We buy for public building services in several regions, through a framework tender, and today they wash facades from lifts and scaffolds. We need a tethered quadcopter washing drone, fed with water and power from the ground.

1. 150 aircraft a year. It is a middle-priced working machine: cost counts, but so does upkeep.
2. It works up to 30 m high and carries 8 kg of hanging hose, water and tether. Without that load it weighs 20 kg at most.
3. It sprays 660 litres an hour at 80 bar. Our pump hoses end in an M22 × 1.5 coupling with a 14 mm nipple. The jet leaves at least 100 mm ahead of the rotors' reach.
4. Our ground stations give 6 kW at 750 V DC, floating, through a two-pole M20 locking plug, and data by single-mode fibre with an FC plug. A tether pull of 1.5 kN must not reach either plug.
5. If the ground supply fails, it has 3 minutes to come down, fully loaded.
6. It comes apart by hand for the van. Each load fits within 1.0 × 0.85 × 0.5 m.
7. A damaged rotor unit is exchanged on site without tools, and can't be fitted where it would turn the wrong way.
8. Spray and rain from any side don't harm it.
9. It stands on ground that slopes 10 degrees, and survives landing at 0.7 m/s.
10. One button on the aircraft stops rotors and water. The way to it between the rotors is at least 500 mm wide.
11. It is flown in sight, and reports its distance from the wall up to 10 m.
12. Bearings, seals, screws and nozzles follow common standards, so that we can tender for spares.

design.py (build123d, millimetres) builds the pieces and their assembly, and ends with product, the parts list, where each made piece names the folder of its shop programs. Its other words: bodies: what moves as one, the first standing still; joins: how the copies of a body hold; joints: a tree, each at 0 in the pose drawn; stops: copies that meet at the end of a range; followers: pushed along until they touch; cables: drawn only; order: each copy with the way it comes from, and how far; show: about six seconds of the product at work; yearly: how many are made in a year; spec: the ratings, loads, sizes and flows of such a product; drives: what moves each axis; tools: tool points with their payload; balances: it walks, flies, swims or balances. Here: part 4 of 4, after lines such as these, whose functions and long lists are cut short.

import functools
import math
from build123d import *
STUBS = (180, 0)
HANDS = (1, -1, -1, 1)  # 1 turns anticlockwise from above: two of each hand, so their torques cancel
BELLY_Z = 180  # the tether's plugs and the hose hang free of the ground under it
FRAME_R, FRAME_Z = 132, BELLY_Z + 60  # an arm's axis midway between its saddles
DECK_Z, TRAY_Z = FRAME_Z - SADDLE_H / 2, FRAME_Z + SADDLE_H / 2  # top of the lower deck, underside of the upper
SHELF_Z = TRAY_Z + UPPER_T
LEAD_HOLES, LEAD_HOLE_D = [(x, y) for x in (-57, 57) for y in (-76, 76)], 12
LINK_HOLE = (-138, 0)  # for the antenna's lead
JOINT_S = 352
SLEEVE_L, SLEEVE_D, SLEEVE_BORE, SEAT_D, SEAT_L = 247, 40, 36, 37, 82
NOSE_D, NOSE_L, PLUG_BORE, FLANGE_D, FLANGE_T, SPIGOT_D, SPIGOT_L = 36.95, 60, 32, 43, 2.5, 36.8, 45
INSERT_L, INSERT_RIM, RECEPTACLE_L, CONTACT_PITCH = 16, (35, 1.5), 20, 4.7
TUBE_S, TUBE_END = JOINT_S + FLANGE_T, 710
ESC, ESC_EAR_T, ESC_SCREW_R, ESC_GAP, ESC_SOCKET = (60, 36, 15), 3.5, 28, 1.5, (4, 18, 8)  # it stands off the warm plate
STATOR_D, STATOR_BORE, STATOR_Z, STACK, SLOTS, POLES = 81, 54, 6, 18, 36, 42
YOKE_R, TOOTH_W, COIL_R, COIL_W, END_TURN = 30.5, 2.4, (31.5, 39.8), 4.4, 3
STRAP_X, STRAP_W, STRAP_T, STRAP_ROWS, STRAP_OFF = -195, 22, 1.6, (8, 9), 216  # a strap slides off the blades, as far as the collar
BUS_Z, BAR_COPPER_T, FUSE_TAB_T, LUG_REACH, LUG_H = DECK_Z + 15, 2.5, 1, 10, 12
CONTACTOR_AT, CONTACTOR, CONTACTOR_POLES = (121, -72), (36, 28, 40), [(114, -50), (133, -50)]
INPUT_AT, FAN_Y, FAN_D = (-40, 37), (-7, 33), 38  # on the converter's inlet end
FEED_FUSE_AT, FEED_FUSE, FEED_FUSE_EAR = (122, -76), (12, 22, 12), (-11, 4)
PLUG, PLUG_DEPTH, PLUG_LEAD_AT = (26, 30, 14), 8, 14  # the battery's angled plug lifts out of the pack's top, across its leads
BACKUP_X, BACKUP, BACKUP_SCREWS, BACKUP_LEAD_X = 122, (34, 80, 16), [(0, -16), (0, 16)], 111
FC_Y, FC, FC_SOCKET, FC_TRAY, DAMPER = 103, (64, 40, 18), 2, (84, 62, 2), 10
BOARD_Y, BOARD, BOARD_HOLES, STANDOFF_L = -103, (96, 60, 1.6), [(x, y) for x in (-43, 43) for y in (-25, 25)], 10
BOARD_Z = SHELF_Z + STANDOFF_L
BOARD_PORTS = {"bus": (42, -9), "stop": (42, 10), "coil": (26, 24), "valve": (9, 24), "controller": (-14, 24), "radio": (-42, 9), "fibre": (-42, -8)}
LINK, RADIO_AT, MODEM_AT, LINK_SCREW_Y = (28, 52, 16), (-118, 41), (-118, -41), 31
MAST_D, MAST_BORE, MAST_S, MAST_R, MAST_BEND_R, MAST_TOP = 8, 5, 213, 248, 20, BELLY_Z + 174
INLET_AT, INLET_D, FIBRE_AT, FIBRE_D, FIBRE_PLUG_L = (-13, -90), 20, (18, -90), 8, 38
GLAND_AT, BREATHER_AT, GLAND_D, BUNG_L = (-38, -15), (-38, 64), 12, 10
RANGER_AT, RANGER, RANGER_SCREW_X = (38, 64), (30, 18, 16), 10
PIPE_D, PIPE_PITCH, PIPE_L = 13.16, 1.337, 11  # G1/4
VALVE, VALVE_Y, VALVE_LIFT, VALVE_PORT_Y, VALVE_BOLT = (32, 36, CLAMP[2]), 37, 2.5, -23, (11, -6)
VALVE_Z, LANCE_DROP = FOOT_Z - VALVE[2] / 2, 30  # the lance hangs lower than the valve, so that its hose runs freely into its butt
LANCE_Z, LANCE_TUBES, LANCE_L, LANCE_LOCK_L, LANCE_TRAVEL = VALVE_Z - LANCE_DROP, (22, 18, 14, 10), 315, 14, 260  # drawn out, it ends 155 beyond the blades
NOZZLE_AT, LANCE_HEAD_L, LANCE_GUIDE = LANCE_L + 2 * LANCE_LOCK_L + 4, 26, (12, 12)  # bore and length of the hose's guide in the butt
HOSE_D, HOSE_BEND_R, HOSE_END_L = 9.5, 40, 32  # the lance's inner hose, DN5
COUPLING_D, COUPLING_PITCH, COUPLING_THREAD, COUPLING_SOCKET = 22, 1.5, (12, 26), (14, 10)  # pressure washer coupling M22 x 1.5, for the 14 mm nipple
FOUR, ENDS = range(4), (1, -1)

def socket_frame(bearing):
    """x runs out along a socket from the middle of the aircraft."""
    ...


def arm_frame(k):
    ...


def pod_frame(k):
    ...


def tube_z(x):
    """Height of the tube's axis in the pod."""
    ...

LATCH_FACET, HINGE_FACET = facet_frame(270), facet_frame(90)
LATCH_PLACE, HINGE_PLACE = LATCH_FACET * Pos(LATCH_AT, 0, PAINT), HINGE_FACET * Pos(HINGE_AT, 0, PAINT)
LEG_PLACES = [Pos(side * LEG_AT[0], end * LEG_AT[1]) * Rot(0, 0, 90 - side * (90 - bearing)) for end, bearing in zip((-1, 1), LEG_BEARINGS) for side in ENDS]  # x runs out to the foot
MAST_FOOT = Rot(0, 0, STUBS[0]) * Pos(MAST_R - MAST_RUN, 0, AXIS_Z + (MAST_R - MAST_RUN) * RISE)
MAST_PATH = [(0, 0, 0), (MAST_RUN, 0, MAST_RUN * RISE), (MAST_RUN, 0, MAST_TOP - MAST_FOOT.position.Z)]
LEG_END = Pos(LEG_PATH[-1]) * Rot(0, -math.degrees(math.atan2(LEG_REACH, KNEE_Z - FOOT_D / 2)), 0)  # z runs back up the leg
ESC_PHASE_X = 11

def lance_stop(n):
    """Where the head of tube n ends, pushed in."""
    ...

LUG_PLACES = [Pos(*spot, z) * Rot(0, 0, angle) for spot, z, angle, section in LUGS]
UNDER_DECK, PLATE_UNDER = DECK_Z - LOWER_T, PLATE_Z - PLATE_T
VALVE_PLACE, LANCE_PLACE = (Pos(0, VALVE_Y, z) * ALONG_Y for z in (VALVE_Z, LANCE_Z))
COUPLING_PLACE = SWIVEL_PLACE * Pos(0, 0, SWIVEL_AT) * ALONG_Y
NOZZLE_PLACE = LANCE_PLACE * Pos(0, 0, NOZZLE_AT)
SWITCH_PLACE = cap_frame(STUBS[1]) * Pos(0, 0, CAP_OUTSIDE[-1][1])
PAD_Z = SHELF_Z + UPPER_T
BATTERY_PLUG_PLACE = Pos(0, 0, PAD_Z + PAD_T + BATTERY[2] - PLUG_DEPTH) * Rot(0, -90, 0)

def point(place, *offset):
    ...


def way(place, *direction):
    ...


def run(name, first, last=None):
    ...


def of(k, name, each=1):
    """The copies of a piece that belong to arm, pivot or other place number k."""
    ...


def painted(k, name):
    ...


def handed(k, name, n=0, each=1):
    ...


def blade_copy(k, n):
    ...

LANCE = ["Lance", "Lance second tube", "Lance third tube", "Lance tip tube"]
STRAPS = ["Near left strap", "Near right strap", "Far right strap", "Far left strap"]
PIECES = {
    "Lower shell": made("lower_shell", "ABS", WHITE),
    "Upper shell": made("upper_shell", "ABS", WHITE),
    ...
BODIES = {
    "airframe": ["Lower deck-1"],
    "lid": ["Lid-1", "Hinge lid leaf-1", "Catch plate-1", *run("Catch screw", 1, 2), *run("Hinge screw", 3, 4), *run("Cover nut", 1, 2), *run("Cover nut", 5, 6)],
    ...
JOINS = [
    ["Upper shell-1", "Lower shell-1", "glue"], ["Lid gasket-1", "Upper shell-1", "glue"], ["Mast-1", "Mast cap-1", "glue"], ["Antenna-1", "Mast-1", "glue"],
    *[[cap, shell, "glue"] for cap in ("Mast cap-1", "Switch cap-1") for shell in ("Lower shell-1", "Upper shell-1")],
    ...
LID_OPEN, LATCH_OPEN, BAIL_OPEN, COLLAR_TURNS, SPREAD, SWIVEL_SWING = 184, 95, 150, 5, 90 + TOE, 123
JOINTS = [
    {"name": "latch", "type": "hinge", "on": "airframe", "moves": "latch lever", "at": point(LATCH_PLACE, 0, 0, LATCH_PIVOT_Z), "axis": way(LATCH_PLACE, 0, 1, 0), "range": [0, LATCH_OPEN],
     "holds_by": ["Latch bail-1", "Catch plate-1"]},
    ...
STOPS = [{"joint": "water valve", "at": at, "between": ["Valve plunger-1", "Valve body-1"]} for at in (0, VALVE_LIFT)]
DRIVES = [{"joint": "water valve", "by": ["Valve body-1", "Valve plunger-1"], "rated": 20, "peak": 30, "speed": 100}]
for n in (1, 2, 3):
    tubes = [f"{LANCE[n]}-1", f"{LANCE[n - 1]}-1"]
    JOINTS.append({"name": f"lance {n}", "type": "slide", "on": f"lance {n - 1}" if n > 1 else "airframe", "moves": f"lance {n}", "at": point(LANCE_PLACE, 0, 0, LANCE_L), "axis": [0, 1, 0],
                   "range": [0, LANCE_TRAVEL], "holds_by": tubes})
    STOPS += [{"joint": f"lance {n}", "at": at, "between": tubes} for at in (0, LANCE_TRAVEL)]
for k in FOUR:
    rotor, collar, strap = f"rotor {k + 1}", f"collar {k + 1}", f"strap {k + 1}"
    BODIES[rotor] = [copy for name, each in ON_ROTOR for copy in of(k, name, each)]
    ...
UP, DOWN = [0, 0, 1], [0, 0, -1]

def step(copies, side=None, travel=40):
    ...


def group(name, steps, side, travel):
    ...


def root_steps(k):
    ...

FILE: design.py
def leg_steps(k):
    place = LEG_PLACES[k]
    return [
        *group(f"leg {k + 1}", [step(of(k, "Leg")), step(of(k, "Foot"), way(place * LEG_END, 0, 0, -1))], DOWN, 70),
        step(of(k, "Leg bolt"), way(place, 0, 1, 0)), step(of(k, "Leg nut"), way(place, 0, -1, 0), 15),
    ]


def motor_steps(k):
    up, down = way(pod_frame(k), 0, 0, 1), way(pod_frame(k), 0, 0, -1)
    lower, upper = ([*of(2 * k + n, "Bearing outer ring"), *of(2 * k + n, "Bearing inner ring")] for n in (0, 1))
    return group(f"motor {k + 1}", [
        step(of(k, "Stator carrier")), step(upper, down), step(of(k, "Outer spacer"), down), step(of(k, "Inner spacer"), down), step(lower, down),
        step(of(k, "Stator core") + of(k, "Stator winding"), up),
        *group(f"bell {k + 1}", [
            step(of(k, "Rotor cap")), step(of(k, "Motor shaft"), up, 50), step(of(k, "Rotor can"), down), step(of(k, "Magnet ring"), down), step(of(k, "Cap spacer"), down),
        ], up, 50),
        step(of(k, "Retainer"), down, 15), step(of(k, "Retainer screw"), down, 20),
    ], up, 50)


def arm_steps(k):
    inward, outward, under, over = (way(arm_frame(k), *side) for side in ((-1, 0, 0), (1, 0, 0), (0, 0, -1), (0, 0, 1)))
    up, down = way(pod_frame(k), 0, 0, 1), way(pod_frame(k), 0, 0, -1)
    return group(f"arm {k + 1}", [
        step(painted(k, "arm tube")), *group(f"collar {k + 1}", [step(of(k, "Collar")), step(of(k, "Collar ring"), outward, 10)], inward, 20),
        *group(f"plug {k + 1}", [
            step(of(k, "Arm plug")), step([*of(k, "Key pin"), of(k, "Connector pin", 2)[1]], over, 15), step(of(k, "Arm seal"), inward, 20), step(handed(k, "Arm insert"), inward, 30),
        ], inward, 60),
        step(of(k, "End plug"), outward, 50), step(of(k, "Tube pin", 2), under, 15),
        step(of(k, "Motor plate"), down), step(of(k, "Plate screw", 4), down, 20),
        *motor_steps(k), step(of(k, "Motor screw", 4), down, 20),
        step(of(k, "Speed controller"), down), step(of(k, "Controller screw", 2), down, 20),
        step(of(k, "Ring spacer", 3), up), step(painted(k, "pod ring"), up, 60), step(of(k, "Ring screw", 3), down, 50),
        step(of(k, "Pod cup"), down), step(of(k, "Pod screw", 3), down),
    ], outward, 90)


def propeller_steps(k):
    up, down = way(pod_frame(k), 0, 0, 1), way(pod_frame(k), 0, 0, -1)
    blades = (1, 0) if HANDS[k] > 0 else (0, 1)  # the one that lies underneath goes first
    return [
        *group(f"propeller {k + 1}", [
            step(of(k, "Hub")), step(of(k, "Stop pin", 2), up, 15), step(of(k, "Friction washer", 4)[::2], up, 20),
            *[item for n in blades for item in group(f"blade {k + 1}{'ab'[n]}", [step(blade_copy(k, n)), step(of(2 * k + n, "Blade bush"), up, 15)], up, 40)],
            step(of(k, "Friction washer", 4)[1::2], up, 20), step(of(k, "Root cheek", 2), up, 20), *[step(of(k, "Disc spring", 4)[n::2], up, 20) for n in (0, 1)],
            step(of(k, "Hub bar"), up, 20), step(of(k, "Bar screw", 2), up, 20), step(of(k, "Pivot screw", 2), up), step(of(k, "Pivot nut", 2), down, 15),
        ], up, 40),
        step(of(k, "Hub screw", 4), up), {"put": [f"{STRAPS[k]}-1"], "in_place": "wound"},
    ]


LATCH_OUT, LATCH_IN, HINGE_OUT, HINGE_IN = (way(facet, 0, 0, side) for facet in (LATCH_FACET, HINGE_FACET) for side in ENDS)
STUB_OUT = [way(socket_frame(bearing), 1, 0, 0) for bearing in STUBS]
ORDER = [
    step("Lower shell-1"), step(["Tether inlet-1", "Fibre adapter-1", "Rangefinder-1", "Valve gland-1", "Breather-1"], DOWN),
    step(["Inlet nut-1", "Adapter nut-1", *run("Gland nut", 1, 2), *run("Avionics screw", 19, 20)], UP),
    step(["Air duct-1", "Outlet duct-1"], UP, 60), step("Inlet seal-1", [1, 0, 0], 10), step("Outlet seal-1", UP, 10),
    *group("frame", [
        step("Lower deck-1"), step(run("Hanger nut", 1, 6), UP, 10), step("Anchor post-1", DOWN), step(run("Deck screw", 9, 12), UP, 20),
        *group("bus base", [step("Bus base-1"), step(run("Bus insert", 1, 13), UP, 15)], UP, 30), step(["Converter-1", "Contactor-1"], UP, 70), step(run("Deck screw", 1, 8), DOWN, 20),
        step(["Feed bar-1", "Plus bar-1", "Minus bar-1"], UP, 60), step([*run("Cable lug", 1, 8), *run("Battery lug", 1, 2), *run("Board lug", 1, 3)], UP, 60), step(run("Fuse", 1, 4), UP, 60),
        step(run("Terminal washer", 1, 17), UP, 60), step(run("Terminal screw", 1, 17), UP, 60),
        *[item for k in FOUR for item in root_steps(k)], step(run("Saddle screw", 1, 16), DOWN, 20),
    ], UP, 120),
    step("Fibre plug-1", UP, 60), step(run("Belly spacer", 1, 2) + run("Clamp spacer", 1, 4) + run("Bung", 1, 6), DOWN), step("Tether eye-1", DOWN),
    *group("valve", [step(["Valve body-1", "Valve plunger-1"]), step("Hose end-1", [0, 1, 0], 20), step(["Swivel stem-1", "Hose coupling-1"], [1, 0, 0], 20)], DOWN, 60),
    step(run("Valve screw", 1, 2), DOWN, 80),
    *group("lance", [
        step([f"{name}-1" for name in LANCE]), *[step(clamp, [0, -1, 0], 120) for clamp in run("Lance clamp", 1, 2)[::-1]], step("Nozzle-1", [0, 1, 0], 30),
    ], DOWN, 60),
    step(run("Clamp screw", 1, 4), DOWN, 110),
    *group("upper deck", [
        step("Upper deck-1"), step(run("Clinch nut", 1, 9), DOWN, 10), step(run("Deck grommet", 1, 5), UP, 10), step(run("Leg socket", 1, 4), DOWN, 20), step(run("Socket screw", 1, 8), UP, 20),
        step(["Radio-1", "Fibre converter-1", "Feed fuse-1", *run("Damper", 1, 4), *run("Standoff", 1, 4)], UP), step(run("Shelf screw", 1, 5), UP), step(run("Avionics screw", 1, 8), DOWN, 20),
    ], UP, 120),
    step(run("Saddle screw", 17, 32), UP, 20),
    *[item for k in FOUR for item in leg_steps(k)],
    *group("battery", [
        step("Battery tray-1"), step(["Battery pad-1", "Backup module-1"], UP), step(run("Avionics screw", 21, 22), DOWN, 20), step("Battery-1", UP, 60), {"put": run("Battery belt", 1, 2), "in_place": "wound"},
    ], UP, 80),
    step(run("Shelf screw", 6, 9), UP, 60), step("Battery plug-1", UP, 12),
    *group("controller", [step("Controller tray-1"), step("Flight controller-1", UP), step(run("Avionics screw", 9, 10), DOWN, 20)], UP, 40),
    step("Control board-1", UP), step(run("Avionics screw", 11, 18), UP),
    *group("mast", [step("Mast cap-1"), step("Mast-1", STUB_OUT[0], 30)], UP, 60),
    *group("switch", [step("Switch cap-1"), step("Stop switch-1", STUB_OUT[1]), step("Switch nut-1", [-v for v in STUB_OUT[1]])], UP, 60),
    *group("top", [
        step("Upper shell-1"), step("Lid gasket-1", UP, 20),
        *group("lid", [
            step("Lid-1"), step(["Hinge shell leaf-1", "Hinge lid leaf-1"], HINGE_OUT, 20), step(run("Hinge screw", 3, 4), HINGE_OUT, 20), step(run("Cover nut", 5, 6), HINGE_IN, 10),
            step("Catch plate-1", LATCH_OUT, 20), step(run("Catch screw", 1, 2), LATCH_OUT, 20), step(run("Cover nut", 1, 2), LATCH_IN, 10),
        ], UP, 30),
        step(run("Hinge screw", 1, 2), HINGE_OUT, 20), step(run("Cover nut", 3, 4), HINGE_IN, 10),
        {"put": ["Latch base-1", "Latch lever-1", "Latch bail-1"], "path": [way(LATCH_PLACE, 2.5, 0, 0), way(LATCH_PLACE, 0, 0, 20)]}, step(run("Latch screw", 1, 2), LATCH_IN, 10),
    ], UP, 150),
    step("Antenna-1", UP),
    *[item for k in FOUR for item in arm_steps(k)],
    *[item for k in FOUR for item in propeller_steps(k)],
]


# ---------------------------------------------------------------- wiring
def cable(diameter, colour, corners, bend=None):
    """A lead on the airframe along straight runs, with its corners rounded to a little over three diameters."""
    corners, bend = [Vector(*corner) for corner in corners], bend or 3.2 * diameter
    runs = [(b - a).normalized() for a, b in zip(corners, corners[1:])]
    through = [(corners[0], runs[0])]
    for corner, before, after in zip(corners[1:], runs, runs[1:]):
        lead = max(bend * math.tan(math.radians(before.get_angle(after)) / 2), 1)
        through += [(corner - before * lead, before), (corner + after * lead, after)]
    through.append((corners[-1], runs[-1]))
    return {"d": diameter, "finish": f"{colour} rubber", "through": [["airframe", [round(v, 2) for v in spot], [round(v, 4) for v in heading]] for spot, heading in through]}


def lance_hose():
    """From the valve, over the clamps, round a bight that feeds the lance as it is drawn out, and in by the butt to the tip tube."""
    hose = cable(HOSE_D, "black", [point(VALVE_PLACE, 0, 0, HOSE_END_L), *BIGHT, point(LANCE_PLACE, 0, 0, LANCE_GUIDE[1])], HOSE_BEND_R)
    hose["through"].append(["lance 3", point(LANCE_PLACE, 0, 0, lance_stop(3) - LANCE_HEAD_L), [0, 1, 0]])
    return hose


def from_lug(n, height):
    x, y, z = point(LUG_PLACES[n], LUG_REACH, 0, LUG_H)
    return [(x, y, z), (x, y, height)]


def to_board(port, height, pin=0):
    """From a height over the upper deck, down to a plug."""
    x, y = BOARD_PORTS[port]
    return [(x, BOARD_Y + y + pin, z) for z in (SHELF_Z + height, BOARD_Z + BOARD[2])]


def into_sleeve(k, side, lane, height):
    """From a lane beside the converter, round into the sleeve and on to the receptacle."""
    x, y, _ = point(arm_frame(k), 0, side * CONTACT_PITCH, 0)
    dx, dy, _ = way(arm_frame(k), 1, 0, 0)
    return [(x + dx * (lane - y) / dy, lane, height), point(arm_frame(k), 125, side * CONTACT_PITCH, 0), point(arm_frame(k), JOINT_S - SEAT_L, side * CONTACT_PITCH, 0)]


def signal_into_sleeve(k, height):
    x, y = max(LEAD_HOLES, key=lambda hole: Vector(*hole).dot(Vector(way(arm_frame(k), 1, 0, 0))))
    return [(x, y, height), (x, y, LANE_Z + 4), point(arm_frame(k), 150, 0, 9), point(arm_frame(k), JOINT_S - SEAT_L, 0, 7)]


def along_arm(k, side, lift=0):
    """From the arm's insert through the tube, and down through the motor plate's slot to the speed controller."""
    y = side * CONTACT_PITCH
    start = [point(arm_frame(k), JOINT_S - NOSE_L + INSERT_L, y, lift)] + [point(arm_frame(k), TUBE_END - 60, y, 0)] * bool(lift)
    return start + [point(pod_frame(k), x, y, z) for x, z in ((-66, tube_z(-66)), (-47, ESC_Z), (-ESC[0] / 2 - ESC_SOCKET[0], ESC_Z))]


def from_backup(x, side, lug):
    """From under the backup module's end, down to a lug."""
    y, barrel = side * (BACKUP[1] / 2 - 5), from_lug(lug, DECK_Z + 38.5)
    return [(x, y, PAD_Z), (x, y, PAD_Z - 8.5), *barrel[::-1]]


def on_shelf(*corners):
    return [(x, y, SHELF_Z + z) for x, y, z in corners]


def in_belly(*corners):
    return [(x, y, BELLY_Z + z) for x, y, z in corners]


POWER_D, BATTERY_D, BATTERY_BEND, THIN_D, INNER_LANE, OUTER_LANE = 4.5, 8.5, 26, 2.5, 62, 68
LANE_Z, TIER = DECK_Z + 34, [DECK_Z + z for z in (37, 42, 44, 48, 50, 54)]  # the leads cross over the busbars in tiers
ESC_Z = PLATE_UNDER - ESC_GAP - ESC[2] / 2
FC_SIDE, FC_BACK = FC[0] / 2 - FC_SOCKET, FC_Y + FC[1] / 2 - FC_SOCKET
FEED_FUSE_ENDS = on_shelf(*[(FEED_FUSE_AT[0], FEED_FUSE_AT[1] + end * FEED_FUSE[1] / 2, 8) for end in ENDS])
RANGER_LEAD = in_belly((*RANGER_AT, 0), (*RANGER_AT, 18), (0, 104, 18), (0, 104, 50), (0, 140, 76)) + on_shelf((0, 140, 21), (0, FC_BACK, 21))
BIGHT = [(0, 160, VALVE_Z), (-30, 210, 147), (-30, 280, 97), (30, 540, 15), (-85, 540, 15), (-85, -10, LANCE_Z), (0, -10, LANCE_Z)]  # of the lance's hose, pushed in
PLUG_EXIT = [point(BATTERY_PLUG_PLACE, PLUG_LEAD_AT, y, -PLUG[2] / 2) for y in (-7, 7)]

# Supply rails
#   750 V, 8 A: ground station, tether, inlet, converter. It floats, and is double insulated up to the potted converter, so the tether has no earth core;
#     the ground station watches its insulation, and has the emergency stop for flight.
#   50 V, 120 A: converter; feed bar, contactor, plus bar, four 60 A fuses; minus bar.
#     Battery, 44.4 V with a 200 A fuse: the backup module joins it to the feed bar, ahead of the contactor, and its ideal diode
#     lets it feed a bus that sags, and blocks the way back; its charger refills it at 5 A, and it reports current, volts and temperature to the flight controller.
#   Control board, fed ahead of the contactor through the 5 A feed fuse. Each branch has a fuse of its own:
#     5 V, 1 A: flight controller, which feeds the antenna's receiver and the rangefinder. It takes its height from the antenna's barometer, since its own is shut in the hull.
#     12 V, 1 A: radio and fibre converter.
#     50 V behind the stop switch, 3 A: precharge, contactor coil 0.06 A, and through a 0.5 A fuse the water valve, 0.2 A.
# Loads
#   Motors 1 to 4: 80 A speed controller in the pod, 35 A rated and 55 A peak from the bus; two 6 mm2 leads and a signal lead from the flight controller
#   through the arm connector; three 4 mm2 phase leads. They have no brake or encoder. The controllers start at 0.3 N m and freewheel to rest, so the blades stay off their stops.
#   Stop switch: it cuts all four motors and the water, and leaves the avionics live.
#   Contactor: once the stop switch is released, 22 ohms charge the motors' bus, and the board closes it a second later, whatever the flight controller does.
#   The flight controller reads the bus on both sides of it, and so sees a welded contact.
#   Water valve: low-side switch on the control board, set by the flight controller.
#   Converter fans: driven inside the converter.
# A lead that is drawn as one to the inlet, a switch, a coil or a unit has two or more cores, and its small plugs and ties aren't drawn
CABLES = [
    cable(5.1, "orange", in_belly((INLET_AT[0] - 8, INLET_AT[1] + 3, 14), (-122, INPUT_AT[0], 14)) + [(x, INPUT_AT[0], DECK_Z + INPUT_AT[1]) for x in (-122, -100)]),
    cable(2, "yellow", in_belly((*FIBRE_AT, 8 + FIBRE_PLUG_L)) + on_shelf((*FIBRE_AT, 4.5), (-70, -95, 4.5), (-108, -92, 5), (-108, MODEM_AT[1] - LINK[1] / 2, 8)), 15),
    *[cable(BATTERY_D, colour, [(x, y, z), (BACKUP_LEAD_X, y, z), (BACKUP_LEAD_X, y, PAD_Z + BACKUP[2])], BATTERY_BEND) for colour, (x, y, z) in zip(("red", "black"), PLUG_EXIT)],
    cable(BATTERY_D, "red", from_backup(119, -1, 9), BATTERY_BEND),
    cable(BATTERY_D, "black", from_backup(134, 1, 6), BATTERY_BEND),
    cable(THIN_D, "grey", on_shelf((112, BACKUP[1] / 2, 10), (112, 74, 10), (66, FC_Y + 11, 22), (FC_SIDE, FC_Y + 11, 22))),
    cable(POWER_D, "red", [*from_lug(0, TIER[1]), (103, -INNER_LANE, TIER[1]), *into_sleeve(1, -1, -INNER_LANE, LANE_Z)]),
    cable(POWER_D, "red", [*from_lug(1, TIER[3]), (103, -INNER_LANE, TIER[3]), (10, -INNER_LANE, TIER[3]), *into_sleeve(0, -1, -INNER_LANE, LANE_Z)]),
    cable(POWER_D, "red", [*from_lug(2, TIER[3]), (103, OUTER_LANE, TIER[3]), (10, OUTER_LANE, TIER[3]), *into_sleeve(3, -1, OUTER_LANE, LANE_Z)]),
    cable(POWER_D, "red", [*from_lug(3, TIER[1]), (103, OUTER_LANE, TIER[1]), *into_sleeve(2, -1, OUTER_LANE, LANE_Z)]),
    cable(POWER_D, "black", [*from_lug(4, TIER[2] + 1), (112, -OUTER_LANE, TIER[2] + 1), *into_sleeve(1, 1, -OUTER_LANE, LANE_Z)]),
    cable(POWER_D, "black", [*from_lug(5, TIER[4]), (112, -10, TIER[4]), (112, -OUTER_LANE, TIER[4]), (10, -OUTER_LANE, TIER[4]), *into_sleeve(0, 1, -OUTER_LANE, LANE_Z)]),
    cable(POWER_D, "black", [*from_lug(7, TIER[5]), (84, INNER_LANE, TIER[5]), (10, INNER_LANE, TIER[5]), *into_sleeve(3, 1, INNER_LANE, LANE_Z)]),
    cable(POWER_D, "black", [*from_lug(11, TIER[3] - 1), *into_sleeve(2, 1, INNER_LANE, LANE_Z)]),
    cable(THIN_D, "red", [*from_lug(10, TIER[0] + 1), (FEED_FUSE_AT[0], -52, TIER[0] + 1), *on_shelf((FEED_FUSE_AT[0], -52, 8)), FEED_FUSE_ENDS[0]]),
    cable(THIN_D, "red", [FEED_FUSE_ENDS[1], *on_shelf((FEED_FUSE_AT[0], -97, 8), (84, -102, 10)), *to_board("bus", 32)]),
    cable(THIN_D, "black", [*from_lug(8, TIER[0] + 1), (131, 40, TIER[0] + 1), (135, -53, TIER[0] + 1), *on_shelf((135, -53, 7), (133, -88, 5), (116, -107, 5), (86, -108, 7)), *to_board("bus", 37, -4)]),
    cable(THIN_D, "orange", [*from_lug(12, SHELF_Z + 14), *on_shelf((116, -60, 16), (92, -84, 16)), *to_board("bus", 41, 4)]),
    cable(3, "grey", [point(SWITCH_PLACE, 0, 0, -28), (143, -22, LANE_Z - 3), *on_shelf((143, -22, 13), (141, -44, 19), (104, -66, 28)), *to_board("stop", 38)]),
    cable(3, "grey", [(CONTACTOR_AT[0] + CONTACTOR[0] / 2, -72, FRAME_Z), (152, -72, FRAME_Z), *on_shelf((152, -72, 10), (134, -73, 14), (116, -75, 14.5), (80, -74, 28)), *to_board("coil", 32)]),
    cable(3, "grey", [(-14, GLAND_AT[1], VALVE_Z - 3), (*GLAND_AT, VALVE_Z - 3), *in_belly((*GLAND_AT, 21), (-40, -104, 21), (9, -138, 21)), *on_shelf((9, -138, 36)), *to_board("valve", 36)]),
    cable(5, "grey", [*on_shelf((FC_SIDE, FC_Y + 4, 23), (60, FC_Y + 4, 23), (97, 80, 20), (97, -30, 14), (92, -70, 40), (50, -84, 48)), *to_board("controller", 48)]),
    cable(THIN_D, "red", [*on_shelf((RADIO_AT[0] + 8, 22, LINK[2]), (RADIO_AT[0] + 8, 22, 26), (-94, -72, 26)), *to_board("radio", 32)]),
    cable(THIN_D, "red", [*on_shelf((MODEM_AT[0], -54, LINK[2]), (MODEM_AT[0], -54, 32)), *to_board("fibre", 32)]),
    cable(THIN_D, "grey", on_shelf((-110, RADIO_AT[1] + LINK[1] / 2, 10), (-110, 80, 10), (-60, FC_Y - 3, 22), (-FC_SIDE, FC_Y - 3, 22))),
    cable(THIN_D, "grey", on_shelf((-120, -22, LINK[2]), (-120, -22, 30), (-120, 50, 30), (-66, FC_Y + 3, 25), (-FC_SIDE, FC_Y + 3, 25))),
    cable(3, "black", [(-MAST_R, 0, MAST_TOP), point(MAST_FOOT, *MAST_PATH[1]), point(socket_frame(STUBS[0]), 138.3, 0, 0), *on_shelf((*LINK_HOLE, 35), (-98, 84, 35), (-62, FC_Y + 10, 20), (-FC_SIDE, FC_Y + 10, 20))], MAST_BEND_R),
    *[cable(2, colour, [(x + shift, y, z) for x, y, z in RANGER_LEAD]) for shift, colour in ((-1.3, "red"), (1.3, "grey"))],  # supply pair and data pair
    *[cable(THIN_D, "white", [*on_shelf((side * FC_SIDE, FC_Y - 13, 18)), *signal_into_sleeve(k, SHELF_Z + 18)]) for k, side in ((2, 1), (3, -1))],
    *[cable(THIN_D, "white", [*on_shelf((side * FC_SIDE, FC_Y - 8, 18), (side * 60, FC_Y - 8, 18), (side * 91, 76, 7), (side * 91, -72, 7)), *signal_into_sleeve(k, SHELF_Z + 7)]) for k, side in ((1, 1), (0, -1))],
    *[cable(POWER_D, colour, along_arm(k, side)) for k in FOUR for side, colour in ((-1, "red"), (1, "black"))],
    *[cable(THIN_D, "white", along_arm(k, 0, 7)) for k in FOUR],
    *[cable(3.2, "black", [point(pod_frame(k), ESC_PHASE_X + x, y, z) for y, z in ((ESC[1] / 2 + ESC_SOCKET[0], ESC_Z), (34, ESC_Z), (34, STATOR_Z - END_TURN - 1))]) for k in FOUR for x in (-4, 0, 4)],
    lance_hose(),
]


def all_four(joint, value):
    return {f"{joint} {k + 1}": value for k in FOUR}


product = {
    "name": "Tethered washing quadcopter",
    "yearly": 150,
    "pieces": PIECES,
    "bodies": BODIES,
    "joins": JOINS,
    "joints": JOINTS,
    "stops": STOPS,
    "followers": [{"joint": "bail", "between": ["Latch bail-1", "Catch plate-1"], "toward": -1}],
    "drives": DRIVES,
    "tools": [{"on": "Hose coupling-1", "at": point(COUPLING_PLACE), "payload_kg": 8}],
    "balances": True,
    "cables": CABLES,
    "order": ORDER,
    "show": [
        {"move": {**all_four("strap", STRAP_OFF), **{f"lance {n}": LANCE_TRAVEL for n in (1, 2, 3)}}, "seconds": 1},
        {"move": {f"blade {k + 1}{letter}": SPREAD for k in FOUR for letter in "ab"}, "seconds": 1.2},
        {"move": all_four("rotor", 720), "seconds": 1.5},
        {"move": {**all_four("rotor", 2160), "water valve": VALVE_LIFT}, "seconds": 1.5, "steady": True},
        {"move": {**all_four("rotor", 3600), "water valve": 0}, "seconds": 1.5, "steady": True},
    ],
    "spec": {
        "grams": 14000,
        "volts": 750,  # at the inlet; the bus has 50
        "watts": 6000,
        "mates": [["Hose coupling-1", "M22x1.5"]],
        "loads": [{"on": "Tether eye-1", "newtons": 1500, "way": DOWN}, *[{"on": f"Hub-{k + 1}", "newtons": 100, "way": UP} for k in FOUR], {"in": "Lance tip tube-1", "bar": 80}],
        "flows": [{"of": "water", "bar": 80, "in": point(COUPLING_PLACE, 0, 0, COUPLING_THREAD[1] - 2), "out": point(NOZZLE_PLACE, 0, 0, PIPE_L + 5), "open": {"water valve": VALVE_LIFT}, "shut": {"water valve": 0}, "bore": 1.4}],
    },
}
